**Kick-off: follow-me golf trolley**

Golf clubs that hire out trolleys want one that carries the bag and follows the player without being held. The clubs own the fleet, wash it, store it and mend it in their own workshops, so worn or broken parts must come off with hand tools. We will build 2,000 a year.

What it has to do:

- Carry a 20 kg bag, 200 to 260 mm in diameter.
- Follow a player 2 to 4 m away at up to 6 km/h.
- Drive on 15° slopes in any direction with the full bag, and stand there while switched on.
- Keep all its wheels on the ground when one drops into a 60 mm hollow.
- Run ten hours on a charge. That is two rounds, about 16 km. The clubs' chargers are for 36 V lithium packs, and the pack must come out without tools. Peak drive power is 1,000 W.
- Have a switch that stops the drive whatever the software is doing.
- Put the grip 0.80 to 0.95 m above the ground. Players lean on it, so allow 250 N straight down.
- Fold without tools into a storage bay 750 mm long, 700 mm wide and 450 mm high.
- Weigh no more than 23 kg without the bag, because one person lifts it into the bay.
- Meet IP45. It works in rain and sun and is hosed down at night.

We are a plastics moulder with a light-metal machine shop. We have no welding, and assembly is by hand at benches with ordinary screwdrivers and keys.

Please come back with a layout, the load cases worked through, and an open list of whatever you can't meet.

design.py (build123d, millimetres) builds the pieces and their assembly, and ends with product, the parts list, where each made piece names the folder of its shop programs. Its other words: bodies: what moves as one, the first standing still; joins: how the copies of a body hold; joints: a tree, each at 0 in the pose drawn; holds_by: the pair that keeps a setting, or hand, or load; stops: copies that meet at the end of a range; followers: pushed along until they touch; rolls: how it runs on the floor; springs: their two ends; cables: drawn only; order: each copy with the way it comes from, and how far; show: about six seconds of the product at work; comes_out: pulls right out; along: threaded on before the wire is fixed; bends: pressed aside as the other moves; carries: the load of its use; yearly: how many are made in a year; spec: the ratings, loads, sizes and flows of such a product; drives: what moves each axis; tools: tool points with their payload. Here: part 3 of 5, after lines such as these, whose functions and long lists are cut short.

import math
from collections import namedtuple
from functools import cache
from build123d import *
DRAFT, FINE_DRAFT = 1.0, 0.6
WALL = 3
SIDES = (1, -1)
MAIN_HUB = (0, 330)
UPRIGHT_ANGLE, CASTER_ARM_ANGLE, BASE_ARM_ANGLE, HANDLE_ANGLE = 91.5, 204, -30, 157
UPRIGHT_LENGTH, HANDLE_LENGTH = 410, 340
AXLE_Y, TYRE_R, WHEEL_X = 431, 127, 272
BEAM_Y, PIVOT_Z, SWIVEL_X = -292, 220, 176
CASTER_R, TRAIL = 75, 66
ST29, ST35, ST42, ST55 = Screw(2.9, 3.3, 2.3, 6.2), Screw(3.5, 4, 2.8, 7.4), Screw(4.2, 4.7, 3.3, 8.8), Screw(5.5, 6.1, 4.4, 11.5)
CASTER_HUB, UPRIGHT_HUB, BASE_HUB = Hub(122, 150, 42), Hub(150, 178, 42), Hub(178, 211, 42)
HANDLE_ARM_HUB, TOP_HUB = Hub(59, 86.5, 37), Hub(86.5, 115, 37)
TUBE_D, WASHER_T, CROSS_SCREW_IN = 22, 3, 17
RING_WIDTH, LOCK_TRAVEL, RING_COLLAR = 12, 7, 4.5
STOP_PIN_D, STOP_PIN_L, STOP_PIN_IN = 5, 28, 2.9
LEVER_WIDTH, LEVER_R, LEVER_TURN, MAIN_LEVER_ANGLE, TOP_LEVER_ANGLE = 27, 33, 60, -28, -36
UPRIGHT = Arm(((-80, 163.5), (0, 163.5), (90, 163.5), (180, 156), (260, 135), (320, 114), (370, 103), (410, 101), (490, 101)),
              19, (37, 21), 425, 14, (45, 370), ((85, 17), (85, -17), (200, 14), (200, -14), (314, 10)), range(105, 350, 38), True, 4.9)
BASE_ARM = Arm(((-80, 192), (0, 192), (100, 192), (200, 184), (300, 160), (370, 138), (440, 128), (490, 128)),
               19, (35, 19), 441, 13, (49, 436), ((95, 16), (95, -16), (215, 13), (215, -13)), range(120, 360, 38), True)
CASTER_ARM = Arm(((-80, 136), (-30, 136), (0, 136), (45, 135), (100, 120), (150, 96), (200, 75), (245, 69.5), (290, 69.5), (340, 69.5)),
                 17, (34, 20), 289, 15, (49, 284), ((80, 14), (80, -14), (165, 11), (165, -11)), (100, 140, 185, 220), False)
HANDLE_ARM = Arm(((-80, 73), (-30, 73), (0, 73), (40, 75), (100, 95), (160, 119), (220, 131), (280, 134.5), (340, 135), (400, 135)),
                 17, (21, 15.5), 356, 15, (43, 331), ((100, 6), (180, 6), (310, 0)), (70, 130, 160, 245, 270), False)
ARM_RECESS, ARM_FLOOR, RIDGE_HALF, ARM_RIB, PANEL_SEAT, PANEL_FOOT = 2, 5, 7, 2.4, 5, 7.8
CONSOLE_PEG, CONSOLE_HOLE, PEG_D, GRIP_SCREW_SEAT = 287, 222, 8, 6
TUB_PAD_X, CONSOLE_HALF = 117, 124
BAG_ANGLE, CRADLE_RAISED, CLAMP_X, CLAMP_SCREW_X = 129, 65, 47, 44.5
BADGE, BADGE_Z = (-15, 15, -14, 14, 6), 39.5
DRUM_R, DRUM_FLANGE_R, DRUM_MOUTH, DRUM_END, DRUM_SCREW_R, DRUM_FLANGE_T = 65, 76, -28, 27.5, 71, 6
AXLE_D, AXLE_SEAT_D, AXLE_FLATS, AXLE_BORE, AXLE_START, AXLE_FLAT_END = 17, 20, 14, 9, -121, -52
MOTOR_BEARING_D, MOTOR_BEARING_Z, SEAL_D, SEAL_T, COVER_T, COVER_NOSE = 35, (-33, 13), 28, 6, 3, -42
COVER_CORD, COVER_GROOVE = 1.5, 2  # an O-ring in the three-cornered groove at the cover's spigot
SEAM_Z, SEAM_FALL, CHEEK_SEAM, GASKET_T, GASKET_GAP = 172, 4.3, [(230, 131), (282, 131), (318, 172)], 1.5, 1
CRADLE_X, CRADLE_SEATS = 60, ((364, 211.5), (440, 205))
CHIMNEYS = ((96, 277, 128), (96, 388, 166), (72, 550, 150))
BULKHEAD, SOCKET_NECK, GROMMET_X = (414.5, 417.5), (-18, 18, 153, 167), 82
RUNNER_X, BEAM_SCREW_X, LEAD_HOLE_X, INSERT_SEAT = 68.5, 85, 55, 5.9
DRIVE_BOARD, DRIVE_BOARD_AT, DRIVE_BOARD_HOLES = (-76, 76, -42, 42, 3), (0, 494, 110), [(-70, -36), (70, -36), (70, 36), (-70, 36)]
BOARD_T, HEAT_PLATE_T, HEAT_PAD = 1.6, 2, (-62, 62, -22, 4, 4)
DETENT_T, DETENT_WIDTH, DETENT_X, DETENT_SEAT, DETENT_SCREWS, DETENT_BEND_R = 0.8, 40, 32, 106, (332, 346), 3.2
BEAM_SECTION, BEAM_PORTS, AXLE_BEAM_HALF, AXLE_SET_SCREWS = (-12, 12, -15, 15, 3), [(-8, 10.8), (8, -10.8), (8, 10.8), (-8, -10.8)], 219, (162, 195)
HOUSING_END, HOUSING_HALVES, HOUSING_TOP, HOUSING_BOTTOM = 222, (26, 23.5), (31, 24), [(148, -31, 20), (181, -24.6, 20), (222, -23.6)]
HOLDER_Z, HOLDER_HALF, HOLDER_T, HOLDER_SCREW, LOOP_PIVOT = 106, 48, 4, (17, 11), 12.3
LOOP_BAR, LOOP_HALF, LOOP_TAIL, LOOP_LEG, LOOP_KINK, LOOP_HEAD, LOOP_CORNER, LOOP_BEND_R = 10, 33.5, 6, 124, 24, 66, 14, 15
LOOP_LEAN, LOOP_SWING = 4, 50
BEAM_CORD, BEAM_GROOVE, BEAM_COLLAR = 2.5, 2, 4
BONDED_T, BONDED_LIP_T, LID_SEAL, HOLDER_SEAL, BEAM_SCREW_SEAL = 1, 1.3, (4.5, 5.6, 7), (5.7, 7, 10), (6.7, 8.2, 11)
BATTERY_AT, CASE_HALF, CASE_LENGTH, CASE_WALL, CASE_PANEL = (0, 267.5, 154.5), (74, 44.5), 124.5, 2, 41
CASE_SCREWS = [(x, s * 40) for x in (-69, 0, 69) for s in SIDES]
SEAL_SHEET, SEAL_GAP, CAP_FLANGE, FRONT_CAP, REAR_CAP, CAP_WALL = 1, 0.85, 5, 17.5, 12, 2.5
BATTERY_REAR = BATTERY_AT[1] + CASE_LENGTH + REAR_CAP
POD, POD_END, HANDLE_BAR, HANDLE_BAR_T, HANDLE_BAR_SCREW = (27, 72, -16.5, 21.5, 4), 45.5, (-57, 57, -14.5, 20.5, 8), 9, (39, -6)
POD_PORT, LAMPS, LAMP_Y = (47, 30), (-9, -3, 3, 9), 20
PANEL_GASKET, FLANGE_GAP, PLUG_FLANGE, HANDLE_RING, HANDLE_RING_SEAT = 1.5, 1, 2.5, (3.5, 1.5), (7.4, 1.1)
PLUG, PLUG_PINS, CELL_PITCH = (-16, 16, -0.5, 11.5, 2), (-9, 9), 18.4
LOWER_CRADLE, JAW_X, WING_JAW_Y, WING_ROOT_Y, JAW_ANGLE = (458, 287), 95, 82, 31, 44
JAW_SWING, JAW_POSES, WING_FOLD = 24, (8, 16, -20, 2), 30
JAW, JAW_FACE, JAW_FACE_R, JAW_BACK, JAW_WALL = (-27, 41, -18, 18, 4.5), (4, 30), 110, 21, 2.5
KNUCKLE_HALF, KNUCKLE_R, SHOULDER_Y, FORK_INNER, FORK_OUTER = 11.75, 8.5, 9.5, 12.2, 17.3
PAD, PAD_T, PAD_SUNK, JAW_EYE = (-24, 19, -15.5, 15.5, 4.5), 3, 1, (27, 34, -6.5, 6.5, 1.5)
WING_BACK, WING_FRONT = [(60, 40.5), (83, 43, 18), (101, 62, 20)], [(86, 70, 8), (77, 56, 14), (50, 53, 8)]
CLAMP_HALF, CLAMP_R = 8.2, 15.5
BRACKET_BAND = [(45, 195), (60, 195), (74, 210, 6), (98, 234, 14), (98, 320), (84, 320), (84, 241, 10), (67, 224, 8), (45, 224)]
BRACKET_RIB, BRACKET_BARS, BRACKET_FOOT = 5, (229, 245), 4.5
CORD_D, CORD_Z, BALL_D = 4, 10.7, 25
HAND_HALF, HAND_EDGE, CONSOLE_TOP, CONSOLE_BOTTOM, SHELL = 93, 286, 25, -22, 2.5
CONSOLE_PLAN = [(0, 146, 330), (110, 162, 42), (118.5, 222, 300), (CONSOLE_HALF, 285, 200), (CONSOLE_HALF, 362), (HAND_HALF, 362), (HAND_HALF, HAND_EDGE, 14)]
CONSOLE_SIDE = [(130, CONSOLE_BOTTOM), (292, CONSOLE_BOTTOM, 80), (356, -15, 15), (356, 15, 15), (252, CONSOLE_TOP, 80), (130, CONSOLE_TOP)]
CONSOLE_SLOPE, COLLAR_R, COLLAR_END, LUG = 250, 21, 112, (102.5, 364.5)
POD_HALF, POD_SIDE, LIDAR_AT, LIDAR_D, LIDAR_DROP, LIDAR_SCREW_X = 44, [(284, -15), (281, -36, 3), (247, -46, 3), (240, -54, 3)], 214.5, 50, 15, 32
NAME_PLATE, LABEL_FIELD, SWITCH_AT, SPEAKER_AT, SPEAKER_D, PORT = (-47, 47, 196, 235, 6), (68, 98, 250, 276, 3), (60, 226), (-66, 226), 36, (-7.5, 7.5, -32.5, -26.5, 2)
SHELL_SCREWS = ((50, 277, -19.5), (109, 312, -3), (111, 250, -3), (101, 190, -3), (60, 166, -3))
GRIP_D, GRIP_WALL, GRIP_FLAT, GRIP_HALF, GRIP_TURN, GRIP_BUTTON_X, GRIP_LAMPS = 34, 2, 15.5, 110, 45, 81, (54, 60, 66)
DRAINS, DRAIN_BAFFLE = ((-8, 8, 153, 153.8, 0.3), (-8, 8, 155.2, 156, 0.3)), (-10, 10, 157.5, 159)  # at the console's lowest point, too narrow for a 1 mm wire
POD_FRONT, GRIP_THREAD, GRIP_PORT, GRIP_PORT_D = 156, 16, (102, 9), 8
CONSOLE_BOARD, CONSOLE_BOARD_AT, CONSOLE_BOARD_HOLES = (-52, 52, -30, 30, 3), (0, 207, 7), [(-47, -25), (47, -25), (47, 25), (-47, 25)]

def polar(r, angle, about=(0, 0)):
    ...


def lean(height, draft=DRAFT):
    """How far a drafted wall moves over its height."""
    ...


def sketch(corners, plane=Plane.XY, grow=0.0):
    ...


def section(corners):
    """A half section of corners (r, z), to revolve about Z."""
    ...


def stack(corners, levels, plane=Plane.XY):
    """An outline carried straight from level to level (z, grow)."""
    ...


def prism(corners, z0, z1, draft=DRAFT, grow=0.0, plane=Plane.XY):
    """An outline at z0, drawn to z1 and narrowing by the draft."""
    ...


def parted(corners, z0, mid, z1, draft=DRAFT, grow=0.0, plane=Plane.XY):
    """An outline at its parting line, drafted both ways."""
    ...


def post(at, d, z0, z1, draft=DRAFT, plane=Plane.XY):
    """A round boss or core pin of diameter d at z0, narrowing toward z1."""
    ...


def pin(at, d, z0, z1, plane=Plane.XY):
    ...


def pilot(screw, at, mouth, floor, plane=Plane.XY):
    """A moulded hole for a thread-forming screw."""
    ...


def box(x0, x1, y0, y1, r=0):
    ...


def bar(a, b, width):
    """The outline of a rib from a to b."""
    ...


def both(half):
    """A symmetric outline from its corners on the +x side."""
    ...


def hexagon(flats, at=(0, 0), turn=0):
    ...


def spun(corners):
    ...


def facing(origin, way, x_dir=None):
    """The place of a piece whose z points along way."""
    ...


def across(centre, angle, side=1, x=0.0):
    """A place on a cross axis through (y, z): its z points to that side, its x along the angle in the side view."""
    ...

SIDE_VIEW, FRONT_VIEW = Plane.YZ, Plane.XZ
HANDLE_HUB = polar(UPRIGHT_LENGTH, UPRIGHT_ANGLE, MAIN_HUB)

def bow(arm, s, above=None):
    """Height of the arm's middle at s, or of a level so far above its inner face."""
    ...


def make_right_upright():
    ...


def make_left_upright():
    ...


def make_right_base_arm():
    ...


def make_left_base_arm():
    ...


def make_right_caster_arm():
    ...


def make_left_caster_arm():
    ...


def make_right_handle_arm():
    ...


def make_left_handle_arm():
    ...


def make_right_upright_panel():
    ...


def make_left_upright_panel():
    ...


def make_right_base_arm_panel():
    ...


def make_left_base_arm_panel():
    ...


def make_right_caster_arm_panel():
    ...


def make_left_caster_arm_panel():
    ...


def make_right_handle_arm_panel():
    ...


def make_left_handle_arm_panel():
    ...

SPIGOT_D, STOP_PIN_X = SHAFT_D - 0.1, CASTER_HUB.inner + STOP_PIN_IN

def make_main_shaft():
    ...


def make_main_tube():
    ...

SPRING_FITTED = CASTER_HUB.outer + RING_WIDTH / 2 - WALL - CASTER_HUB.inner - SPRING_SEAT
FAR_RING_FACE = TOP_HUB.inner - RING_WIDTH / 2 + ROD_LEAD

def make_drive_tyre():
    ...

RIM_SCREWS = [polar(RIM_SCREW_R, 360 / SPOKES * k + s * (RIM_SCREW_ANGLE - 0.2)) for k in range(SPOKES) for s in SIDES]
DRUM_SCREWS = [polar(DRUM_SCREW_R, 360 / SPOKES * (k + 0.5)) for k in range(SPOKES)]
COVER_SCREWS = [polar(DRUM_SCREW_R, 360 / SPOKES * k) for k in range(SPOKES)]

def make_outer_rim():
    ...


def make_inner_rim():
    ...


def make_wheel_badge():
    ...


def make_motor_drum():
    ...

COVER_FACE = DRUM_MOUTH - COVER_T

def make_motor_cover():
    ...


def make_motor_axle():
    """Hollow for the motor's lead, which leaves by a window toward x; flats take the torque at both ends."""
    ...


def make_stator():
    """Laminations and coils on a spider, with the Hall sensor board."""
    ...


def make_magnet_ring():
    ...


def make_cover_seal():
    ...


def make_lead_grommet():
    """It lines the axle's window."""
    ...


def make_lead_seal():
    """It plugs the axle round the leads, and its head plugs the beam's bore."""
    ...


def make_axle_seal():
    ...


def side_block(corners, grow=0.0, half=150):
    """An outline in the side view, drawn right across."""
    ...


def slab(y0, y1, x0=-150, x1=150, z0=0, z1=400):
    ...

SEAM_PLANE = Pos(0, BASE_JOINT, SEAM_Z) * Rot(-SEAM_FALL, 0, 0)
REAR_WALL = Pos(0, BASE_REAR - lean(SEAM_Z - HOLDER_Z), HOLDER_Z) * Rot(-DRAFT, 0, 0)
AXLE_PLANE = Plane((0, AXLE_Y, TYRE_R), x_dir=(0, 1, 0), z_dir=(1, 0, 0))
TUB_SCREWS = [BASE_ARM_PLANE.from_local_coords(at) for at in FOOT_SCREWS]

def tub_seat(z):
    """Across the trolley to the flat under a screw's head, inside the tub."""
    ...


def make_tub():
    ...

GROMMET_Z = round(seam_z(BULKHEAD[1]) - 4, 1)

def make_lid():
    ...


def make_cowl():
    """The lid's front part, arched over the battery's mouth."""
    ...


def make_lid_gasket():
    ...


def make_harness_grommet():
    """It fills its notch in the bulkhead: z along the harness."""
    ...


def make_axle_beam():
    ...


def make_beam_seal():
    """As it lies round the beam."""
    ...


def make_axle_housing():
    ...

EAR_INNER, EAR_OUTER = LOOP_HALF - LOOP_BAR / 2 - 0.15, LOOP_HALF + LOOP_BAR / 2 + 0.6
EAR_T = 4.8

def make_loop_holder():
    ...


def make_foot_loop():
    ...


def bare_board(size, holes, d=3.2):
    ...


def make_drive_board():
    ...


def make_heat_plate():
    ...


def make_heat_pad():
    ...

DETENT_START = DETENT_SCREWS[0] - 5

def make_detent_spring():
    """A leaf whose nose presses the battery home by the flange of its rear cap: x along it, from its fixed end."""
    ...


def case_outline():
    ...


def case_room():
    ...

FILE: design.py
def case_section():
    """Six screw ports, open to the inside."""
    ports = [Pos(at) * Face(Wire.make_circle(ST35.pilot / 2)) + sketch(bar(at, (at[0], 0.8 * at[1]), 1.5)) for at in CASE_SCREWS]
    return sketch(case_outline()) - sketch(case_room()) - ports

def make_battery_case():
    with BuildPart() as case:
        extrude(case_section(), CASE_LENGTH, dir=(0, 0, -1))
    return case.part


SEAL_HOLE, SEAL_SCREW_HOLE = box(-CASE_HALF[0] + 4, CASE_HALF[0] - 4, -35, 35, 4), 3


@cache
def make_battery_seal():
    with BuildPart() as seal:
        extrude(sketch(case_outline()) - sketch(SEAL_HOLE), SEAL_SHEET, dir=(0, 0, 1))
        add([pin(at, SEAL_SCREW_HOLE, 0, SEAL_SHEET) for at in CASE_SCREWS], mode=Mode.SUBTRACT)
    return seal.part


def end_cap(flange, height):
    """A flange on the seal and a dome that is notched for the screws' heads."""
    w, p = CASE_HALF[0], CASE_PANEL
    dome = box(-w + 0.5, w - 0.5, -p + 0.4, p - 0.4, 3)
    with BuildPart() as cap:
        add(prism(dome, CAP_FLANGE - 1, height))
        fillet(cap.edges().group_by(Axis.Z)[-1], 2)
        add([post(at, 9.6, height + 1, CAP_FLANGE - 1) for at in CASE_SCREWS], mode=Mode.SUBTRACT)
        add(prism(flange, SEAL_GAP, CAP_FLANGE))
        add(prism(dome, 0, height - CAP_WALL, grow=-CAP_WALL) - [post(at, 9.6 + 2 * CAP_WALL, height, -1) for at in CASE_SCREWS], mode=Mode.SUBTRACT)
        add([pin(at, ST35.clear, 0, CAP_FLANGE) for at in CASE_SCREWS], mode=Mode.SUBTRACT)
    return cap.part


def pod_top(side):
    """On a pod's drafted top: z out of it."""
    return Pos(side * POD_PORT[0], POD[3] - lean(POD_PORT[1] - FRONT_CAP), POD_PORT[1]) * Rot(DRAFT - 90, 0, 0)


def pod_ports():
    """For the switch and the charging socket."""
    return [Pos(-POD_PORT[0], 0, POD_PORT[1]) * Rot(-90, 0, 0) * stack(box(-9.6, 9.6, -6.45, 6.45), [(POD[3] - 5, 0), (POD[3] + 50, 0)]),
            pin((POD_PORT[0], POD_PORT[1]), 14.1, -POD[3] - 50, 5 - POD[3], Plane.XZ)]


def make_front_cap():
    x0, x1, y0, y1, r = POD
    with BuildPart() as cap:
        add(end_cap(case_outline(), FRONT_CAP))
        for s in SIDES:
            nose = [(s * (x0 - 8), 0), (s * (x1 + 0.1), 0), (s * (x1 - 0.7), POD_END, 14), (s * (x0 - 8), POD_END)]
            for inset, mode in ((0, Mode.ADD), (CAP_WALL, Mode.SUBTRACT)):
                add(prism(box(s * x0, s * (x1 - 1), y0, y1, r), FRONT_CAP - 1 - inset, POD_END + 1, grow=lean(1 + inset) - inset) & stack(nose, [(-40, -inset), (40, -inset)], Plane.XZ), mode=mode)
            screw = (s * HANDLE_BAR_SCREW[0], HANDLE_BAR_SCREW[1])
            add([pin(screw, ST35.clear, POD_END - 4, POD_END + 1), post(screw, HANDLE_RING_SEAT[0], POD_END + 0.5, POD_END - HANDLE_RING_SEAT[1])], mode=Mode.SUBTRACT)
        add([pin((x, LAMP_Y), 3.6, FRONT_CAP - 4, FRONT_CAP + 1) for x in LAMPS] + pod_ports(), mode=Mode.SUBTRACT)
    return cap.part


def make_rear_cap():
    w, h = CASE_HALF
    with BuildPart() as cap:
        add(end_cap(box(-w, w, -h, h, 5), REAR_CAP))
        add(stack(box(*PLUG), [(REAR_CAP - 4, 0.1), (REAR_CAP + 1, 0.1)]), mode=Mode.SUBTRACT)
    return cap.part


def make_battery_handle():
    screws = [(s * HANDLE_BAR_SCREW[0], HANDLE_BAR_SCREW[1]) for s in SIDES]
    with BuildPart() as handle:
        add(prism(box(*HANDLE_BAR), 0, HANDLE_BAR_T))
        fillet(handle.edges().group_by(Axis.Z)[-1], 2)
        ribs = [post(at, 8.8, HANDLE_BAR_T, -1) for at in screws] + [prism(bar((-60, y), (60, y), 1.6), HANDLE_BAR_T, 1) for y in (HANDLE_BAR_SCREW[1], 9)]
        add(prism(box(*HANDLE_BAR), -1, HANDLE_BAR_T - CAP_WALL, grow=-CAP_WALL) - ribs, mode=Mode.SUBTRACT)
        add([pilot(ST35, at, 0, HANDLE_BAR_T - 1.4) for at in screws], mode=Mode.SUBTRACT)
    return handle.part


def make_cell_pack():
    """Forty 18650 cells between two holders, with the protection board in front"""
    places = [((k % 7 - 3) * CELL_PITCH, -CASE_LENGTH + 9.6 + k // 7 * CELL_PITCH) for k in range(42) if k not in (35, 41)]
    w, h = CASE_HALF[0] - CASE_WALL - 0.2, CASE_PANEL - CASE_WALL - 3.4
    with BuildPart() as pack:
        add([pin(at, 18, -32.5, 32.5, Plane.XZ) for at in places])
        add([stack(box(-w, w, s * 28, s * h), [(0.2 - CASE_LENGTH, 0), (-0.2, 0)]) for s in SIDES])
        add(stack(box(-55, 55, -29, 29), [(-10, 0), (-4, 0)]))
    return pack.part


def make_charge_lamps():
    with BuildPart() as lamps:
        add(stack(box(-14, 14, -5, 5, 1), [(-CAP_WALL - 3, 0), (-CAP_WALL, 0)]))
        add([pin((x, 0), 3.5, -CAP_WALL, 0.3) for x in LAMPS])
    return lamps.part


def panel_gasket(ring):
    """Squeezed between a panel part's flange and the cap."""
    with BuildPart() as gasket:
        extrude(Pos(0, 0, FLANGE_GAP / 2) * ring, PANEL_GASKET / 2, dir=(0, 0, 1), both=True)
    return gasket.part


@cache
def make_handle_seal():
    with BuildPart() as seal:
        Torus(sum(HANDLE_RING) / 2, HANDLE_RING[1] / 2)
    return seal.part


def make_charge_socket():
    with BuildPart() as socket:
        revolve(section([(0, 3.4), (12, 3, 1), (12, FLANGE_GAP), (7, FLANGE_GAP), (7, -CAP_WALL - 0.1), (7.5, -CAP_WALL - 0.1), (6.5, -7), (6.5, -16), (0, -16)]), Axis.Z)
    return socket.part


def make_battery_plug():
    """Its gasket lies in a groove of the flange."""
    x0, x1, y0, y1, _ = PLUG
    with BuildPart() as plug:
        add(stack(box(*PLUG), [(-11.5, 0), (FLANGE_GAP, 0)]))
        add(stack(box(*PLUG), [(0, 3.4), (PLUG_FLANGE, 3.4)]) - stack(box(*PLUG), [(0, 2.3), (FLANGE_GAP, 2.3)]))
        add(stack(box(x0 - 0.7, x1 + 0.7, y0 + 2, y1 - 2), [(-7, -0.8), (-CAP_WALL - 0.05, 0)]))
        add([pin((x, (y0 + y1) / 2), 4, -10, PLUG_FLANGE) for x in PLUG_PINS], mode=Mode.SUBTRACT)
    return plug.part


def make_battery_socket():
    """Its soft neck seals the bulkhead's notch, with two pins toward the battery: about the face of the battery's rear cap."""
    x0, x1, z0, _ = SOCKET_NECK
    (y0, y1), low, high = (y - BATTERY_REAR for y in BULKHEAD), z0 - BATTERY_AT[2], GROMMET_Z + 4 - BATTERY_AT[2]
    with BuildPart() as socket:
        add([stack(box(x0 - grow, x1 + grow, low - grow, high), [(a, 0), (b, 0)]) for grow, a, b in ((3, PLUG_FLANGE + 0.1, y0 + 0.2), (0.7, y0 + 0.2, y1 - 0.2), (3, y1 - 0.2, y1 + 7))])
        add([pin((x, (PLUG[2] + PLUG[3]) / 2), 4, -9, PLUG_FLANGE + 1) for x in PLUG_PINS])
    return socket.part


# Cradles
def cradle(centre, side):
    return Pos(0, *centre) * Rot(BAG_ANGLE - 90 + CRADLE_RAISED * (centre == HANDLE_HUB), 0, 0) * Rot(0, 90 - 90 * side, 0)


def jaw_place(y):
    return Pos(JAW_X, y) * Rot(0, 0, JAW_ANGLE)


def jaw_face(lift=0.0):
    """All that lies on the bag's side of the jaw's hollow face."""
    return pin((JAW_FACE[0], JAW_FACE[1] + JAW_FACE_R), 2 * (JAW_FACE_R - lift), -30, 30)


def on_jaw(corners, y0, y1, draft=DRAFT, grow=0.0):
    return prism(corners, -y0, -y1, draft, grow, FRONT_VIEW)


JAW_POCKETS, JAW_POCKET_D = [(0, s * 4.8) for s in SIDES], 7


@cache
def make_jaw():
    """A ribbed shoe on a finned stem; the cord loops round the collar of its eye."""
    r, top = KNUCKLE_R, 42
    web = prism([(-r, -r, r - 0.1), (r, -r, r - 0.1), (r + 0.3, 7), (18, 28), (18, 29.6), (-18, 29.6), (-18, 28), (-r - 0.3, 7)], -20, 20, 0)
    fins = [box(-25, 25, z - 1.7, z + 1.7) for z in (1.7 - KNUCKLE_HALF, -3.4, 3.4, KNUCKLE_HALF - 1.7)]
    with BuildPart() as jaw:
        add(on_jaw(box(*JAW), top, JAW_BACK))
        add(on_jaw(box(*JAW), JAW_BACK, top, grow=-JAW_WALL - 0.3) - [jaw_face(-JAW_WALL - PAD_SUNK), on_jaw(box(*JAW_EYE), JAW_BACK, top, -DRAFT, 1.9)], mode=Mode.SUBTRACT)
        add([on_jaw(box(JAW[1] - 5, JAW[1] + 1, s * CORD_Z - 2.1, s * CORD_Z + 2.1), JAW_BACK, JAW_BACK + 6) for s in SIDES], mode=Mode.SUBTRACT)
        add([on_jaw(fin, 30, -r - 1, FINE_DRAFT, lean(30, FINE_DRAFT)) & web for fin in fins])
        add(prism([(-5.4, -5.4, 5.3), (5.4, -5.4, 5.3), (6, 28), (-6, 28)], -11, 11, 0))
        add([on_jaw(box(-10.5, 10.5, s * 10.5, s * 16, 1), 28, SHOULDER_Y) for s in SIDES])
        add([jaw_face(), on_jaw(box(*PAD), top, 25, grow=0.3) & jaw_face(-PAD_SUNK), on_jaw(box(*JAW_EYE), top, JAW_BACK - 1, -FINE_DRAFT, -0.3)], mode=Mode.SUBTRACT)
        add([pin(at, JAW_POCKET_D, -30, -22, FRONT_VIEW) + post(at, JAW_POCKET_D - 0.2, -22, -5, DRAFT, FRONT_VIEW) for at in JAW_POCKETS] + [pin((0, 0), 4.2, -20, 20)], mode=Mode.SUBTRACT)
        add([on_jaw(box(-7.6, 7.6, s * 10.4, s * 13.6, 1), 31, SHOULDER_Y + WALL, FINE_DRAFT) for s in SIDES], mode=Mode.SUBTRACT)
    return jaw.part


@cache
def make_jaw_pad():
    with BuildPart() as pad:
        add(on_jaw(box(*PAD), 28, 42, grow=-0.05) & jaw_face(-PAD_SUNK) - jaw_face(PAD_T - PAD_SUNK))
        add(on_jaw(box(-19, -13, -7, 7, 2.5), 32, 36.5, 15))
        add([pin(at, JAW_POCKET_D - 0.1, -30, -23, FRONT_VIEW) for at in JAW_POCKETS])
    return pad.part


def fork_ear():
    """About a jaw's pivot, in the cradle's axes: the corners of its flat top stop the jaw."""
    swing = math.radians(JAW_SWING)
    top = (SHOULDER_Y - 7 * math.sin(swing)) / math.cos(swing)
    return [(*polar(y, JAW_ANGLE + 90, polar(x, JAW_ANGLE)), r) for x, y, r in ((7.5, -7.5, 7), (7, top, 0), (-7, top, 0))]


WING_PLANE = Plane(jaw_place(WING_JAW_Y) * Rot(-90, 0, 0))
WING_ROOT = WING_PLANE.to_local_coords(Vector(CLAMP_X, WING_ROOT_Y, 0))


def wing_room():
    room = [(20, 20), (CLAMP_X + 3, 26), *((x - 2 * k, y + 3 - k, *r) for k, (x, y, *r) in enumerate(WING_BACK)), (99, 69), (130, 69), (130, 120), (20, 120)]
    plan = [(-95, FORK_OUTER - WALL), (-16, FORK_OUTER - WALL), (-13, FORK_INNER), (30, FORK_INNER)]
    wide, narrow = (prism(corners, 30, -30, FINE_DRAFT, lean(30, FINE_DRAFT), WING_PLANE) for corners in (plan + [(x, -y) for x, y in reversed(plan)], box(-95, -20, 3.4 - KNUCKLE_HALF, KNUCKLE_HALF - 3.4)))
    return prism(room, -20, 20, 0) & (narrow + (wide & slab(WING_ROOT_Y + SHOULDER_Y + 3.6, 150, z0=-30)))


@cache
def make_wing():
    """A channel, open toward the bag, from the clamp's fork to the jaw's."""
    ear, shoulder = [(JAW_X + x, WING_JAW_Y + y, r) for x, y, r in fork_ear()], WING_ROOT_Y + SHOULDER_Y
    side = [(CLAMP_X - 7, shoulder), *WING_BACK, *ear, *WING_FRONT, (CLAMP_X - 7, shoulder + 3)]
    root = [(CLAMP_X - 7.5, WING_ROOT_Y - 7.5, 7.4), (CLAMP_X + 7.5, WING_ROOT_Y - 7.5, 7.4), (CLAMP_X + 12, shoulder + 1), (CLAMP_X - 7, shoulder + 1)]
    with BuildPart() as wing:
        add(prism(side, -20, 20, 0) & prism(box(-95, 30, -FORK_OUTER, FORK_OUTER), 30, -30, FINE_DRAFT, lean(30, FINE_DRAFT), WING_PLANE))
        add(prism(root, -20, 20, 0) & prism(box(-95, 30, -KNUCKLE_HALF, KNUCKLE_HALF), WING_ROOT.Z + 20, -30, FINE_DRAFT, lean(20, FINE_DRAFT), WING_PLANE))
        add(wing_room(), mode=Mode.SUBTRACT)
        add([pin(at, 4.2, -20, 20) for at in ((CLAMP_X, WING_ROOT_Y), (JAW_X, WING_JAW_Y))], mode=Mode.SUBTRACT)
    return wing.part


@cache
def make_wing_clamp():
    """It turns on the handle tube as far as the head of the tube's screw lets it; the corners of its ears stop the wing."""
    x0, x1, top, fold = CLAMP_X - CLAMP_HALF, CLAMP_X + CLAMP_HALF, WING_ROOT_Y + SHOULDER_Y, math.radians(WING_FOLD)
    heel = WING_ROOT_Y + (SHOULDER_Y - CLAMP_HALF * math.sin(fold)) / math.cos(fold)
    taper, flank_line = lean(CLAMP_HALF, FINE_DRAFT), [(-CLAMP_R, CLAMP_R, CLAMP_R - 1), (9, CLAMP_R, 10), (20, FORK_OUTER, 10), (top + 1, FORK_OUTER, 0)]
    with BuildPart() as clamp:
        add(prism([*flank_line, *((y, -z, r) for y, z, r in reversed(flank_line))], x1, x0, FINE_DRAFT, taper, SIDE_VIEW))
        add(prism([(x0, -20), (x1, -20), (x1, top), (x1 - 4, top), (x0, heel)], -20, 20, 0), mode=Mode.INTERSECT)
        add(prism(box(6, 50, -FORK_INNER, FORK_INNER), x0, x1, FINE_DRAFT, taper, SIDE_VIEW) - post((0, 0), 2 * CLAMP_R, x1, x0, plane=SIDE_VIEW), mode=Mode.SUBTRACT)
        add(post((0, 0), TUBE_D + 0.45, x0, x1, FINE_DRAFT, SIDE_VIEW), mode=Mode.SUBTRACT)
        add(prism([(0, 0), polar(20, -CRADLE_RAISED / 2), polar(20, CRADLE_RAISED / 2)], x0, CLAMP_SCREW_X + 4.8, FINE_DRAFT, 4.85, SIDE_VIEW) & post((0, 0), 2 * CLAMP_R + 1, x0, x1, plane=SIDE_VIEW), mode=Mode.SUBTRACT)
        add(pin((CLAMP_X, WING_ROOT_Y), 4.2, -20, 20), mode=Mode.SUBTRACT)
    return clamp.part


def on_bracket(along, toward):
    return polar(toward, BAG_ANGLE - 90, polar(along, BAG_ANGLE, LOWER_CRADLE))


BRACKET_PARTING = round(JAW_X + max(fork_ear()[1:], key=lambda c: c[1])[0], 1)


@cache
def bracket_moulding():
    """A truss on two feet, which carries a fork for the jaw."""
    (front, front_z), (rear, rear_z), foot = *CRADLE_SEATS, BRACKET_FOOT
    head, heel = on_bracket(11, -14), on_bracket(-13, -14)
    toe, spur = (front + 8.6, front_z + 9.5), (rear + 9, rear_z + 3)
    sole = [(front - 10, front_z), (front + 9, front_z), (rear - 9, rear_z + 1.5), (rear - 8, rear_z), (rear + 11, rear_z)]
    ribs = [[*sole, (rear + 11, rear_z + foot), (rear - 8, rear_z + foot), (rear - 10, rear_z + foot + 1.5), (front + 9, front_z + foot), (front - 10, front_z + foot)],
            bar(toe, head, BRACKET_RIB), bar(spur, heel, BRACKET_RIB), bar(on_bracket(FORK_OUTER, -13), on_bracket(-FORK_OUTER, -13), BRACKET_RIB + 1),
            box(front - 10, front - 6.5, front_z + 1, front_z + 12), box(front + 6.5, front + 9.8, front_z + 1, front_z + 10.6), box(rear - 10.5, rear - 7, rear_z + 2, front_z + 10),
            box(front + 8, rear - 8, front_z + 7.4, front_z + 10.2)]
    for z in BRACKET_BARS:
        ribs.append(bar(*((a[0] + (b[0] - a[0]) * (z - a[1]) / (b[1] - a[1]), z) for a, b in ((toe, head), (spur, heel))), BRACKET_RIB - 1))
    ear = cradle(LOWER_CRADLE, 1) * Pos(JAW_X, 0) * prism([*fork_ear(), (-11, -12), (3, -12)], -20, 20, 0)
    with BuildPart() as bracket:
        add([prism(rib, 44, 99, FINE_DRAFT, lean(CRADLE_X - 44, FINE_DRAFT), SIDE_VIEW) for rib in ribs])
        add(stack(BRACKET_BAND, [(-340, 0), (-490, 0)], FRONT_VIEW), mode=Mode.INTERSECT)
        add([ear & parted(bar(on_bracket(s * (FORK_INNER + FORK_OUTER) / 2, -20), on_bracket(s * (FORK_INNER + FORK_OUTER) / 2, 20), FORK_OUTER - FORK_INNER), 80, BRACKET_PARTING, 110, FINE_DRAFT, plane=SIDE_VIEW) for s in SIDES])
        add([pin((CRADLE_X, y), 5.5, z - 1, z + foot + 1) for y, z in CRADLE_SEATS], mode=Mode.SUBTRACT)
    return bracket.part


@cache
def make_right_bracket():
    with BuildPart() as bracket:
        add(bracket_moulding())
        add(cradle(LOWER_CRADLE, 1) * pin((JAW_X, 0), 4.2, -20, 20), mode=Mode.SUBTRACT)
    return bracket.part


def make_left_bracket():
    with BuildPart() as bracket:
        mirror(make_right_bracket(), Plane.YZ)
    return bracket.part


@cache
def make_cord_ball():
    with BuildPart() as ball:
        Sphere(BALL_D / 2)
        add([pin((0, 0), 8.6, 0, BALL_D), pin((0, 0), 12, -BALL_D, 0)], mode=Mode.SUBTRACT)
    return ball.part


# Console: x to the left, y along the handle arms, z up from their plane
CONSOLE = Location(Plane((0, *HANDLE_HUB), x_dir=(-1, 0, 0), z_dir=(0, *polar(1, HANDLE_ANGLE - 90))))
GRIP = Pos(0, HANDLE_LENGTH) * Rot(-GRIP_TURN, 0, 0) * Rot(0, 0, 90) * Rot(90, 0, 0)
POD_TILT = 180 - HANDLE_ANGLE
POD_FLOOR = Pos(0, LIDAR_AT, POD_SIDE[-1][1] + lean(POD_SIDE[-1][0] - LIDAR_AT, POD_TILT)) * Rot(-POD_TILT, 0, 0)


def console_skin(inset=0.0):
    lower = 3.5 - inset
    pod = [*POD_SIDE, (POD_FRONT, POD_SIDE[-1][1] + lean(POD_SIDE[-1][0] - POD_FRONT, POD_TILT)), (POD_FRONT, -5), (POD_SIDE[0][0], -5)]
    slope = [(HAND_EDGE - 1, SHELL + 0.3), (CONSOLE_SLOPE - 3, CONSOLE_TOP + 2), (CONSOLE_SLOPE - 3, 40), (HAND_EDGE + 20, 40), (HAND_EDGE + 20, SHELL + 0.3)]
    collar = [(0, HAND_HALF + inset), (COLLAR_R - inset, HAND_HALF + inset + 1.1, lower), (COLLAR_R - inset, COLLAR_END - inset - 1.1, lower), (0, COLLAR_END - inset)]
    with BuildPart() as sump:
        add(side_block(pod, -inset, 60))
        add(prism(box(-POD_HALF, POD_HALF, 100, 300), CONSOLE_BOTTOM + 8, -60, 3, 0.4 - inset), mode=Mode.INTERSECT)
        fillet([e for e in sump.edges() if abs(e.center().X) > 30 and e.center().Z < CONSOLE_BOTTOM], lower - 0.7)
    with BuildPart() as skin:
        add(parted(both(CONSOLE_PLAN), CONSOLE_BOTTOM - 1, 0, CONSOLE_TOP + 1, grow=-inset))
        add(side_block(CONSOLE_SIDE, -inset), mode=Mode.INTERSECT)
        if not inset:
            fillet([e for e in skin.edges() if abs(e.center().Z) > 12 and e.center().Y < HANDLE_LENGTH and abs(e.tangent_at(0.5).Z) < 0.5 and (abs(e.center().X) > 5 or e.center().Y < 160 or 283 < e.center().Y < 288)
                    and not (e.length < 32 and abs(e.tangent_at(0.5).X) > 0.999)] + [e for e in skin.edges() if e.center().Y > HANDLE_LENGTH and abs(e.tangent_at(0.5).X) < 0.5], 4)
        add(side_block(slope, inset) & prism(box(-HAND_HALF, HAND_HALF, 200, 320), -5, 45, -DRAFT, inset), mode=Mode.SUBTRACT)
        add([sump.part, *(across((HANDLE_LENGTH, 0), 0, s) * spun(collar) for s in SIDES)])
    return skin.part


def grip_outline(grow=0.0):
    return Face(Wire.make_circle(GRIP_D / 2 + grow)) & sketch(box(-20, 20, -20, GRIP_FLAT + grow))


def console_openings():
    """Half in each shell: for the grip, the arms' screws and pegs, and the harness."""
    holes = [GRIP * Pos(0, 0, -GRIP_HALF - 0.1) * Solid.extrude(grip_outline(0.1).face(), (0, 0, 2 * GRIP_HALF + 0.2)), pin((HANDLE_LENGTH, 0), 5.6, -130, 130, SIDE_VIEW), pin((CONSOLE_HOLE, 0), 7, -130, -105, SIDE_VIEW)]
    return holes + [pin((CONSOLE_PEG, 0), PEG_D, s * 112, s * 130, SIDE_VIEW) for s in SIDES]


SHELL_POSTS = [(s * x, y, seat) for x, y, seat in SHELL_SCREWS for s in SIDES]


@cache
def console_shell(way):
    """The upper (1) or lower (-1) half, with its bosses and the ribs that take the squeeze of the grip's screws."""
    far, (cx, cy, cz) = way * 30, CONSOLE_BOARD_AT
    ribs = [prism(bar((s * GRIP_HALF, HANDLE_LENGTH + y), (s * 126, HANDLE_LENGTH + y), 2.2), 0, far, -FINE_DRAFT) for s in SIDES for y in (-4.4, 4.4)]
    if way > 0:
        ribs += [post((x, y), 6.2, seat + SHELL, far, -FINE_DRAFT) for x, y, seat in SHELL_POSTS] + [post((cx + x, cy + y), 6.2, cz + BOARD_T, far, -FINE_DRAFT) for x, y in CONSOLE_BOARD_HOLES]
    else:
        ribs += [post((x, y), 10.4, seat + SHELL, far, -DRAFT) for x, y, seat in SHELL_POSTS]
        ribs += [prism(box(*DRAIN_BAFFLE), CONSOLE_BOTTOM + SHELL + 8, far, -DRAFT)]
        ribs += [post(SPEAKER_AT, SPEAKER_D + 3.4, CONSOLE_BOTTOM + 6, far, -DRAFT) - post(SPEAKER_AT, SPEAKER_D + 0.4, CONSOLE_BOTTOM + 6, far)]
        ribs += [prism(box(SWITCH_AT[0] - 16, SWITCH_AT[0] + 16, SWITCH_AT[1] - 13, SWITCH_AT[1] + 13, 3), CONSOLE_BOTTOM + 6, far, -DRAFT)]
    with BuildPart() as shell:
        add(console_skin())
        add(console_skin(SHELL) - ribs, mode=Mode.SUBTRACT)
        add(slab(100, 400, z0=-80 * (way > 0), z1=80 * (way < 0)), mode=Mode.SUBTRACT)
        add([prism(box(s * LUG[0] - 5, s * LUG[0] + 5, LUG[1] - 6, LUG[1] + 4.5, 2), 0, 5 if way > 0 else -9, 2) for s in SIDES])
        add(console_openings(), mode=Mode.SUBTRACT)
    return shell.part


def make_console_top():
    cx, cy, cz = CONSOLE_BOARD_AT
    with BuildPart() as top:
        add(console_shell(1))
        add([post((x, y), 6.2, seat + SHELL, 0, -FINE_DRAFT) for x, y, seat in SHELL_POSTS])
        add([pilot(ST29, (x, y), seat + SHELL, min(seat + 21, 14)) for x, y, seat in SHELL_POSTS] + [pilot(ST29, (cx + x, cy + y), cz, CONSOLE_TOP - 4) for x, y in CONSOLE_BOARD_HOLES], mode=Mode.SUBTRACT)
        add([pin((s * LUG[0], LUG[1]), ST29.clear, 0, 6) + post((s * LUG[0], LUG[1]), ST29.head, 6, 3) for s in SIDES], mode=Mode.SUBTRACT)
        add(prism(box(*NAME_PLATE), CONSOLE_TOP, CONSOLE_TOP - 0.7, 10), mode=Mode.SUBTRACT)
    return top.part


def through_pod(x, d):
    """A hole along the pull that lets a part of this size stand square in the pod's floor."""
    rim = POD_FLOOR * Pos(x, 0, SHELL / 2) * Face(Wire.make_circle(d / 2 + lean(SHELL / 2, POD_TILT)))
    return Solid.extrude(Pos(0, 0, -3) * rim, (0, 0, 6))


def service_port():
    return stack(box(*PORT), [(-275, 0), (-400, 0)], FRONT_VIEW)


SPEAKER_HOLES = [(SPEAKER_AT[0] + 4 * i, SPEAKER_AT[1] + 5 * j) for i in range(-2, 3) for j in range(-2, 3)]


def make_console_bottom():
    x, y = SWITCH_AT
    with BuildPart() as bottom:
        add(console_shell(-1))
        add([post((x, y), 7, CONSOLE_BOTTOM - 1, seat) + pin((x, y), ST29.clear, seat, seat + 4) for x, y, seat in SHELL_POSTS], mode=Mode.SUBTRACT)
        add([pin((s * LUG[0], LUG[1]), ST29.pilot, -10, 0) for s in SIDES] + [pin(at, 1.8, CONSOLE_BOTTOM - 1, CONSOLE_BOTTOM + 4) for at in SPEAKER_HOLES], mode=Mode.SUBTRACT)
        add([prism(box(x - 13.5, x + 13.5, y - 10.5, y + 10.5, 2), CONSOLE_BOTTOM, CONSOLE_BOTTOM + 4, 3), stack(box(x - 9.6, x + 9.6, y - 6.45, y + 6.45), [(CONSOLE_BOTTOM, 0), (-10, 0)])], mode=Mode.SUBTRACT)
        add([prism(box(s * LABEL_FIELD[0], s * LABEL_FIELD[1], *LABEL_FIELD[2:]), CONSOLE_BOTTOM, CONSOLE_BOTTOM + 0.6, 10) for s in SIDES], mode=Mode.SUBTRACT)
        add([prism(box(*slot), CONSOLE_BOTTOM - 1, CONSOLE_BOTTOM + SHELL + 1, 0) for slot in DRAINS], mode=Mode.SUBTRACT)
        add([through_pod(0, LIDAR_D + 0.6), service_port(), *(through_pod(s * LIDAR_SCREW_X, 3.2) for s in SIDES)], mode=Mode.SUBTRACT)
    return bottom.part


def grip_section():
    """A tube with a flat for the buttons and a web that carries the screw boss."""
    web = sketch(box(-20, 20, -1, 1)) + Face(Wire.make_circle(4.6))
    return grip_outline() - (grip_outline(-GRIP_WALL) - web) - Face(Wire.make_circle(2.1))


def grip_port(side):
    """The leads' way in under a collar, through wall and web: z toward the console."""
    return GRIP.inverse() * Pos(side * GRIP_PORT[0], HANDLE_LENGTH, GRIP_PORT[1]) * Rot(90, 0, 0)


def make_grip():
    with BuildPart() as grip:
        extrude(grip_section(), GRIP_HALF, dir=(0, 0, 1), both=True)
        add([pin((0, 0), 5, s * GRIP_HALF, s * (GRIP_HALF - GRIP_THREAD)) for s in SIDES], mode=Mode.SUBTRACT)
        add([pin((0, s * GRIP_BUTTON_X), 10, -20, -10, Plane.XZ) for s in SIDES] + [pin((0, -x), 3, -20, -10, Plane.XZ) for x in GRIP_LAMPS], mode=Mode.SUBTRACT)
        add([grip_port(s) * pin((0, 0), GRIP_PORT_D, 2.5, GRIP_D) for s in SIDES], mode=Mode.SUBTRACT)
    return grip.part


def make_console_board():
    return bare_board(CONSOLE_BOARD, CONSOLE_BOARD_HOLES)


@cache
def make_grip_button():
    with BuildPart() as button:
        revolve(section([(0, 2.2), (4.5, 1.8, 0.8), (4.6, 0.8), (6, 0.8), (6, 0), (4.95, 0), (4.95, -GRIP_WALL - 0.05), (5.3, -GRIP_WALL - 0.05), (4.6, -5), (4.6, -8), (0, -8)]), Axis.Z)
    return button.part


@cache
def make_grip_lamp():
    with BuildPart() as lamp:
        revolve(section([(0, 0.6), (1.8, 0.3), (1.8, 0), (1.47, 0), (1.47, -GRIP_WALL - 0.05), (1.8, -GRIP_WALL - 0.05), (1.4, -4), (1.4, -6), (0, -6)]), Axis.Z)
    return lamp.part


def make_lidar():
    """About the underside of the pod's floor."""
    with BuildPart() as lidar:
        revolve(section([(0, -LIDAR_DROP), (LIDAR_D / 2, -LIDAR_DROP, 2), (LIDAR_D / 2, SHELL), (0, SHELL)]), Axis.Z)
        add(stack(both([(LIDAR_SCREW_X + 5, -12, 4), (LIDAR_SCREW_X + 5, 12, 4)]), [(SHELL, 0), (SHELL + 7, 0)]))
        add(pin((0, 0), LIDAR_D + 2, SHELL, SHELL + 18))
        add([pin((s * LIDAR_SCREW_X, 0), 3, SHELL, SHELL + 7) for s in SIDES], mode=Mode.SUBTRACT)
    return lidar.part


def make_speaker():
    with BuildPart() as speaker:
        revolve(section([(0, 2.5), (SPEAKER_D / 2 - 2.5, 1), (SPEAKER_D / 2 - 2.5, 0), (SPEAKER_D / 2, 0), (SPEAKER_D / 2, 3), (10, 6), (10, 11), (0, 11)]), Axis.Z)
    return speaker.part


def make_service_socket():
    """With its rubber flap, in the console's axes."""
    (y0, z0), (y1, z1, _) = POD_SIDE[:2]
    face = Plane((0, y1, z1), x_dir=(1, 0, 0), z_dir=(0, z0 - z1, y1 - y0))
    with BuildPart() as socket:
        add(stack(box(-16, 22, -12, -2.6, 2.5), [(0, 0), (1.8, -0.3)], face))
        add(stack(box(*PORT), [(-268, 0.25), (-283, 0.25)], FRONT_VIEW))
    return socket.part


# Standard parts
def shank(d, length, tip):
    return [(d / 2, 0), (d / 2, tip - length), (max(d / 2 - tip, 0.3), -length), (0, -length)]


@cache
def button_screw(d, length):
    head, high, key = {4: (7.6, 2.2, 2.5), 5: (9.5, 2.75, 3), 6: (10.5, 3.3, 4), 8: (14, 4.4, 5)}[d]
    with BuildPart() as screw:
        revolve(section([(0, high), (0.27 * head, high), (head / 2, 0.4 * high, 0.5 * high), (head / 2, 0), *shank(d, length, 0.12 * d)]), Axis.Z)
        add(prism(hexagon(key), high, 0.4 * high, 0), mode=Mode.SUBTRACT)
    return screw.part


@cache
def pan_screw(d, length):
    head, high = {2.9: (5.5, 2.4), 3: (5.6, 2.4), 3.5: (6.6, 2.9), 4.2: (8, 3.5), 5.5: (10.5, 4.56)}[d]
    with BuildPart() as screw:
        revolve(section([(0, high), (head / 2, high, 0.6 * high), (head / 2, 0), *shank(d, length, 0.4 if d == 3 else 0.8 * d)]), Axis.Z)
        add([prism(box(-a, a, -b, b), high, 0.4 * high, 0) for a, b in ((0.27 * head, 0.06 * head), (0.06 * head, 0.27 * head))], mode=Mode.SUBTRACT)
    return screw.part


@cache
def set_screw(d, length):
    with BuildPart() as screw:
        revolve(section([(0, 0), *shank(d, length, 0.6)]), Axis.Z)
        add(prism(hexagon(d / 2), 0, -d / 2, 0), mode=Mode.SUBTRACT)
    return screw.part


@cache
def nut(d, flats, high, collar=0.0):
    with BuildPart() as part:
        extrude(sketch(hexagon(flats)), high - collar, dir=(0, 0, 1))
        add(pin((0, 0), flats - 0.2, 0, high))
        add(pin((0, 0), d, 0, high), mode=Mode.SUBTRACT)
    return part.part


@cache
def washer(bore, outside, thick):
    with BuildPart() as part:
        revolve(section(box(bore / 2, outside / 2, 0, thick)), Axis.Z)
    return part.part


@cache
def insert():
    with BuildPart() as part:
        revolve(section(box(2.5, 3, -8, 0)), Axis.Z)
    return part.part


def seal_ring(size):
    """A bonded seal's steel ring, which takes the screw's load."""
    return washer(*size[1:], BONDED_T)


def seal_lip(size):
    with BuildPart() as lip:
        revolve(section(box(size[0] / 2, size[1] / 2, (BONDED_T - BONDED_LIP_T) / 2, (BONDED_T + BONDED_LIP_T) / 2)), Axis.Z)
    return lip.part


def rocker_switch():
    with BuildPart() as switch:
        add([stack(box(-w, w, -h, h), [(z0, 0), (z1, 0)]) for w, h, z0, z1 in ((9.5, 6.35, -11, 0), (10.5, 7.5, 0, 2))])
        add([stack(box(x - 0.4, x + 0.4, -2.4, 2.4), [(-17.1, 0), (-11, 0)]) for x in (-3.5, 3.5)])
        add(stack([(-8.3, 2), (8.3, 2), (8.3, 5.1), (0, 3.1), (-8.3, 3.1)], [(-5, 0), (5, 0)], Plane.XZ))
    return switch.part


def sealed_switch():
    """It stands on its gasket, and its barbs catch under the cap's wall."""
    with BuildPart() as switch:
        add(Pos(0, 0, FLANGE_GAP) * rocker_switch())
        add(stack(box(-10.2, 10.2, -5, 5), [(-7, -0.8), (-CAP_WALL - 0.1, 0)]))
    return switch.part


# Places
FLIP = Rot(180, 0, 0)

ARMS = {"upright": (UPRIGHT, MAIN_HUB, UPRIGHT_ANGLE), "base arm": (BASE_ARM, MAIN_HUB, BASE_ARM_ANGLE), "caster arm": (CASTER_ARM, MAIN_HUB, CASTER_ARM_ANGLE), "handle arm": (HANDLE_ARM, HANDLE_HUB, HANDLE_ANGLE)}
LOCKS = ((MAIN_HUB, MAIN_LEVER_ANGLE, 1, BASE_HUB.outer, CASTER_HUB.outer), (MAIN_HUB, MAIN_LEVER_ANGLE, -1, BASE_HUB.outer, CASTER_HUB.outer), (HANDLE_HUB, TOP_LEVER_ANGLE, -1, TOP_HUB.outer, TOP_HUB.inner))
CAPS = [across(centre, 0, side, outer + LEVER_WIDTH) for centre, _, side, outer, _ in LOCKS] + [across(HANDLE_HUB, 0, 1, TOP_HUB.outer)]
RINGS = [across(centre, 0, side, seam - RING_WIDTH / 2) for centre, _, side, _, seam in LOCKS] + [across(HANDLE_HUB, 0, 1, FAR_RING_FACE + RING_WIDTH) * FLIP]
SPRINGS = [place * Pos(0, 0, RING_WIDTH - WALL - SPRING_FITTED) for place in RINGS]
RODS = across(HANDLE_HUB, 90)
PIVOT = Pos(0, BEAM_Y, PIVOT_Z)
SWIVELS = [Pos(s * SWIVEL_X, BEAM_Y) for s in SIDES]
CASTERS = [swivel * across((TRAIL, CASTER_R), 0) for swivel in SWIVELS]
WHEELS = [across((AXLE_Y, TYRE_R), 90, s, WHEEL_X) for s in SIDES]
AXLE_ENDS = [Location(AXLE_PLANE) * Rot(0, 90 - 90 * s, 0) for s in SIDES]
BATTERY = Pos(BATTERY_AT) * Rot(90, 0, 0)
BATTERY_ENDS = [BATTERY, BATTERY * Pos(0, 0, -CASE_LENGTH) * Rot(0, 180, 0)]
LOOP = REAR_WALL * Pos(0, LOOP_PIVOT)
LID_SEATS = [Pos(s * x, y, top - WALL) * FLIP for x, y, top in CHIMNEYS for s in SIDES]
BEAM_SEATS = [Pos(s * BEAM_SCREW_X, AXLE_Y, TYRE_R + BEAM_SECTION[2] - 4) * FLIP for s in SIDES]
HOLDER_SEATS = [REAR_WALL * Pos(s * HOLDER_SCREW[0], -WALL, HOLDER_SCREW[1]) * Rot(90, 0, 0) for s in SIDES]
END_PLAY = -0.25
FORK_PLACES = [cradle(centre, s) * Pos(0, 0, s * play) * jaw_place(y) for centre, y, play in ((LOWER_CRADLE, 0, END_PLAY), (HANDLE_HUB, WING_JAW_Y, 2 * END_PLAY)) for s in SIDES]
JAWS = [fork * Rot(0, 0, turn) for fork, turn in zip(FORK_PLACES, JAW_POSES)]
CRADLE_PIVOTS = [cradle(centre, 1) * Pos(s * x, y, z) for centre, x, y, z in ((LOWER_CRADLE, JAW_X, 0, 0), (HANDLE_HUB, JAW_X, WING_JAW_Y, END_PLAY), (HANDLE_HUB, CLAMP_X, WING_ROOT_Y, 0)) for s in SIDES]
CORD_ENDS = [((-57, 584, 226), (0.8, -0.35, 0.5)), ((-10, 580, 217), (-0.65, -0.3, 0.7)), ((-21, 12, 816), (0.95, -0.1, 0.2)), ((22, 12, 795), (-0.6, -0.05, 0.8))]


def arm_place(name):
    return across(*ARMS[name][1:])


def on_arm(name, at, x, side, way=1):
    """A place on an arm, so far across the trolley; its z points outward (way 1) or inward."""
    return arm_place(name) * Pos(*at, side * x) * Rot(90 - 90 * way * side, 0, 0)


def panel_screws(name):
    arm = ARMS[name][0]
    return [on_arm(name, at, bow(arm, at[0], PANEL_SEAT), s, -1) for s in SIDES for at in arm.screws]


def sideways(side, x, y=0.0, z=0.0):
    return facing((x, y, z), (side, 0, 0), (0, 1, 0))


def lengthways(way, y):
    return facing((0, y, 0), (0, way, 0), (1, 0, 0))


if __name__ == "__main__":
    assembly = Compound(children=[
        Pos() * make_tub(),  # Tub-1
        Pos() * make_lid(),  # Lid-1
        Pos() * make_cowl(),  # Cowl-1
        SEAM_PLANE * Pos(0, 0, (GASKET_GAP - GASKET_T) / 2) * make_lid_gasket(),  # Lid gasket-1
        *[seat * Pos(0, 0, BONDED_T * (k > 3)) * pan_screw(4.2, 16) for k, seat in enumerate(LID_SEATS)],  # Lid screw
        *[seat * seal_ring(LID_SEAL) for seat in LID_SEATS[4:]],  # Lid seal ring
        *[seat * seal_lip(LID_SEAL) for seat in LID_SEATS[4:]],  # Lid seal lip
        Pos(GROMMET_X, sum(BULKHEAD) / 2, GROMMET_Z) * Rot(90, 0, 0) * make_harness_grommet(),  # Harness grommet-1
        Pos(DRIVE_BOARD_AT) * make_drive_board(),  # Drive board-1
        Pos(DRIVE_BOARD_AT) * Pos(0, 0, -HEAT_PAD[4]) * make_heat_pad(),  # Heat pad-1
        Pos(DRIVE_BOARD_AT) * Pos(0, 0, -HEAT_PAD[4] - HEAT_PLATE_T) * make_heat_plate(),  # Heat plate-1
        *[Pos(DRIVE_BOARD_AT) * Pos(*at, BOARD_T) * pan_screw(2.9, 9.5) for at in DRIVE_BOARD_HOLES],  # Drive board screw
        Pos(DETENT_X, DETENT_START, DETENT_SEAT) * Rot(0, 0, 90) * make_detent_spring(),  # Detent spring-1
        *[Pos(DETENT_X, y, DETENT_SEAT + DETENT_T) * pan_screw(2.9, 6.5) for y in DETENT_SCREWS],  # Detent screw
        BATTERY_ENDS[1] * Pos(0, 0, REAR_CAP) * make_battery_socket(),  # Battery socket-1
        AXLE_ENDS[0] * make_axle_beam(),  # Axle beam-1
        *[seat * Pos(0, 0, BONDED_T) * button_screw(6, 12) for seat in BEAM_SEATS],  # Axle beam screw
        *[seat * seal_ring(BEAM_SCREW_SEAL) for seat in BEAM_SEATS],  # Beam screw seal ring
        *[seat * seal_lip(BEAM_SCREW_SEAL) for seat in BEAM_SEATS],  # Beam screw seal lip
        *[end * Pos(0, 0, TUB_PAD_X + BEAM_COLLAR / 2) * make_beam_seal() for end in AXLE_ENDS],  # Beam seal
        *[end * make_axle_housing() for end in AXLE_ENDS],  # Axle housing
        *[end * Pos(*at, HOUSING_END) * pan_screw(4.2, 16) for end in AXLE_ENDS for at in BEAM_PORTS[:2]],  # Housing screw
        *[Pos(s * x, AXLE_Y, TYRE_R + AXLE_FLATS / 2 + 12) * set_screw(8, 12) for s in SIDES for x in AXLE_SET_SCREWS],  # Axle set screw
        REAR_WALL * make_loop_holder(),  # Loop holder-1
        *[REAR_WALL * Pos(s * HOLDER_SCREW[0], 0, HOLDER_SCREW[1]) * lengthways(1, HOLDER_T) * button_screw(5, 16) for s in SIDES],  # Holder screw
        *[seat * Pos(0, 0, BONDED_T) * Rot(0, 0, 30) * nut(5, 8, 6.2, 2) for seat in HOLDER_SEATS],  # Holder nut
        *[seat * seal_ring(HOLDER_SEAL) for seat in HOLDER_SEATS],  # Holder seal ring
        *[seat * seal_lip(HOLDER_SEAL) for seat in HOLDER_SEATS],  # Holder seal lip
        LOOP * Rot(-LOOP_LEAN, 0, 0) * make_foot_loop(),  # Foot loop-1
        *[LOOP * sideways(s, s * (EAR_OUTER + EAR_T)) * button_screw(5, 30) for s in SIDES],  # Loop screw
        *[LOOP * sideways(s, s * (LOOP_HALF + LOOP_BAR / 2)) * washer(5.3, 10, 0.5) for s in SIDES],  # Loop wave washer
        *[LOOP * sideways(-s, s * (EAR_INNER - EAR_T)) * nut(5, 8, 6.2, 2) for s in SIDES],  # Loop nut

        BATTERY * make_battery_case(),  # Battery case-1
        *[end * Pos(0, 0, (SEAL_GAP - SEAL_SHEET) / 2) * make_battery_seal() for end in BATTERY_ENDS],  # Battery seal
        BATTERY * make_front_cap(),  # Front cap-1
        BATTERY_ENDS[1] * make_rear_cap(),  # Rear cap-1
        *[end * Pos(*at, CAP_FLANGE) * pan_screw(3.5, 16) for end in BATTERY_ENDS for at in CASE_SCREWS],  # Case screw
        BATTERY * Pos(0, 0, POD_END) * make_battery_handle(),  # Battery handle-1
        *[BATTERY * Pos(s * HANDLE_BAR_SCREW[0], HANDLE_BAR_SCREW[1], POD_END - CAP_WALL) * FLIP * pan_screw(3.5, 9.5) for s in SIDES],  # Battery handle screw
        BATTERY * make_cell_pack(),  # Cell pack-1
        BATTERY * Pos(0, LAMP_Y, FRONT_CAP) * make_charge_lamps(),  # Charge lamps-1
        BATTERY * pod_top(1) * make_charge_socket(),  # Charge socket-1
        BATTERY * pod_top(1) * panel_gasket(Face(Wire.make_circle(11.5)) - Face(Wire.make_circle(7))),  # Charge socket gasket-1
        BATTERY * pod_top(-1) * sealed_switch(),  # Battery switch-1
        BATTERY * pod_top(-1) * panel_gasket(sketch(box(-10.5, 10.5, -7.5, 7.5)) - sketch(box(-9.5, 9.5, -6.35, 6.35))),  # Battery switch gasket-1
        BATTERY_ENDS[1] * Pos(0, 0, REAR_CAP) * make_battery_plug(),  # Battery plug-1
        BATTERY_ENDS[1] * Pos(0, 0, REAR_CAP) * panel_gasket(sketch(box(*PLUG), grow=2) - sketch(box(*PLUG))),  # Battery plug gasket-1
        *[BATTERY * Pos(s * HANDLE_BAR_SCREW[0], HANDLE_BAR_SCREW[1], POD_END - HANDLE_RING_SEAT[1] / 2) * make_handle_seal() for s in SIDES],  # Battery handle seal

        *[wheel * make_motor_axle() for wheel in WHEELS],  # Motor axle
        *[wheel * make_stator() for wheel in WHEELS],  # Stator
        *[wheel * make_magnet_ring() for wheel in WHEELS],  # Magnet ring
        *[wheel * make_motor_drum() for wheel in WHEELS],  # Motor drum
        *[wheel * make_motor_cover() for wheel in WHEELS],  # Motor cover
        *[wheel * Pos(0, 0, DRUM_MOUTH + 0.3 * COVER_GROOVE) * make_cover_seal() for wheel in WHEELS],  # Cover seal
        *[wheel * Pos(0, 0, z) * washer(AXLE_D, 22.8, 10) for wheel in WHEELS for z in MOTOR_BEARING_Z],  # Motor bearing inner
        *[wheel * Pos(0, 0, z) * washer(22.8, MOTOR_BEARING_D, 10) for wheel in WHEELS for z in MOTOR_BEARING_Z],  # Motor bearing outer
        *[wheel * Pos(0, 0, MOTOR_BEARING_Z[0] - SEAL_T - 0.5) * make_axle_seal() for wheel in WHEELS],  # Axle seal
        *[wheel * Pos(0, 0, AXLE_START) * make_lead_seal() for wheel in WHEELS],  # Lead seal
        *[wheel * make_lead_grommet() for wheel in WHEELS],  # Lead grommet
        *[wheel * Pos(*at, COVER_FACE) * FLIP * button_screw(4, 8) for wheel in WHEELS for at in COVER_SCREWS],  # Cover screw
        *[wheel * make_outer_rim() for wheel in WHEELS],  # Outer rim
        *[wheel * make_inner_rim() for wheel in WHEELS],  # Inner rim
        *[wheel * make_drive_tyre() for wheel in WHEELS],  # Drive tyre
        *[wheel * Pos(0, 0, BADGE_Z) * make_wheel_badge() for wheel in WHEELS],  # Wheel badge
        *[wheel * Pos(*at, -4) * FLIP * pan_screw(3.5, 16) for wheel in WHEELS for at in RIM_SCREWS],  # Rim screw
        *[wheel * Pos(*at, COVER_FACE) * FLIP * pan_screw(4.2, 22) for wheel in WHEELS for at in DRUM_SCREWS],  # Drum screw

        arm_place("base arm") * make_right_base_arm(),  # Right base arm-1
        arm_place("base arm") * make_left_base_arm(),  # Left base arm-1
        arm_place("base arm") * make_right_base_arm_panel(),  # Right base arm panel-1
        arm_place("base arm") * make_left_base_arm_panel(),  # Left base arm panel-1
        *[place * pan_screw(2.9, 9.5) for place in panel_screws("base arm")],  # Base arm panel screw
        *[sideways(-s, s * tub_seat(p.Z), p.Y, p.Z) * pan_screw(5.5, 22) for s in SIDES for p in TUB_SCREWS],  # Base arm screw
        arm_place("upright") * make_right_upright(),  # Right upright-1
        arm_place("upright") * make_left_upright(),  # Left upright-1
        arm_place("upright") * make_right_upright_panel(),  # Right upright panel-1
        arm_place("upright") * make_left_upright_panel(),  # Left upright panel-1
        *[place * pan_screw(2.9, 9.5) for place in panel_screws("upright")],  # Upright panel screw
        arm_place("caster arm") * make_right_caster_arm(),  # Right caster arm-1
        arm_place("caster arm") * make_left_caster_arm(),  # Left caster arm-1
        arm_place("caster arm") * make_right_caster_arm_panel(),  # Right caster arm panel-1
        arm_place("caster arm") * make_left_caster_arm_panel(),  # Left caster arm panel-1
        *[place * pan_screw(2.9, 9.5) for place in panel_screws("caster arm")],  # Caster arm panel screw
        arm_place("handle arm") * make_right_handle_arm(),  # Right handle arm-1
        arm_place("handle arm") * make_left_handle_arm(),  # Left handle arm-1
        arm_place("handle arm") * make_right_handle_arm_panel(),  # Right handle arm panel-1
        arm_place("handle arm") * make_left_handle_arm_panel(),  # Left handle arm panel-1
        *[place * pan_screw(2.9, 9.5) for place in panel_screws("handle arm")],  # Handle arm panel screw

        across(MAIN_HUB, 90) * make_main_tube(),  # Main tube-1
        *[across(MAIN_HUB, 90, s) * make_main_shaft() for s in SIDES],  # Main shaft
        *[across(MAIN_HUB, 90, s, STOP_PIN_X) * Rot(90, 0, 0) * Pos(0, 0, -STOP_PIN_L / 2) * pin((0, 0), STOP_PIN_D, 0, STOP_PIN_L) for s in SIDES],  # Stop pin
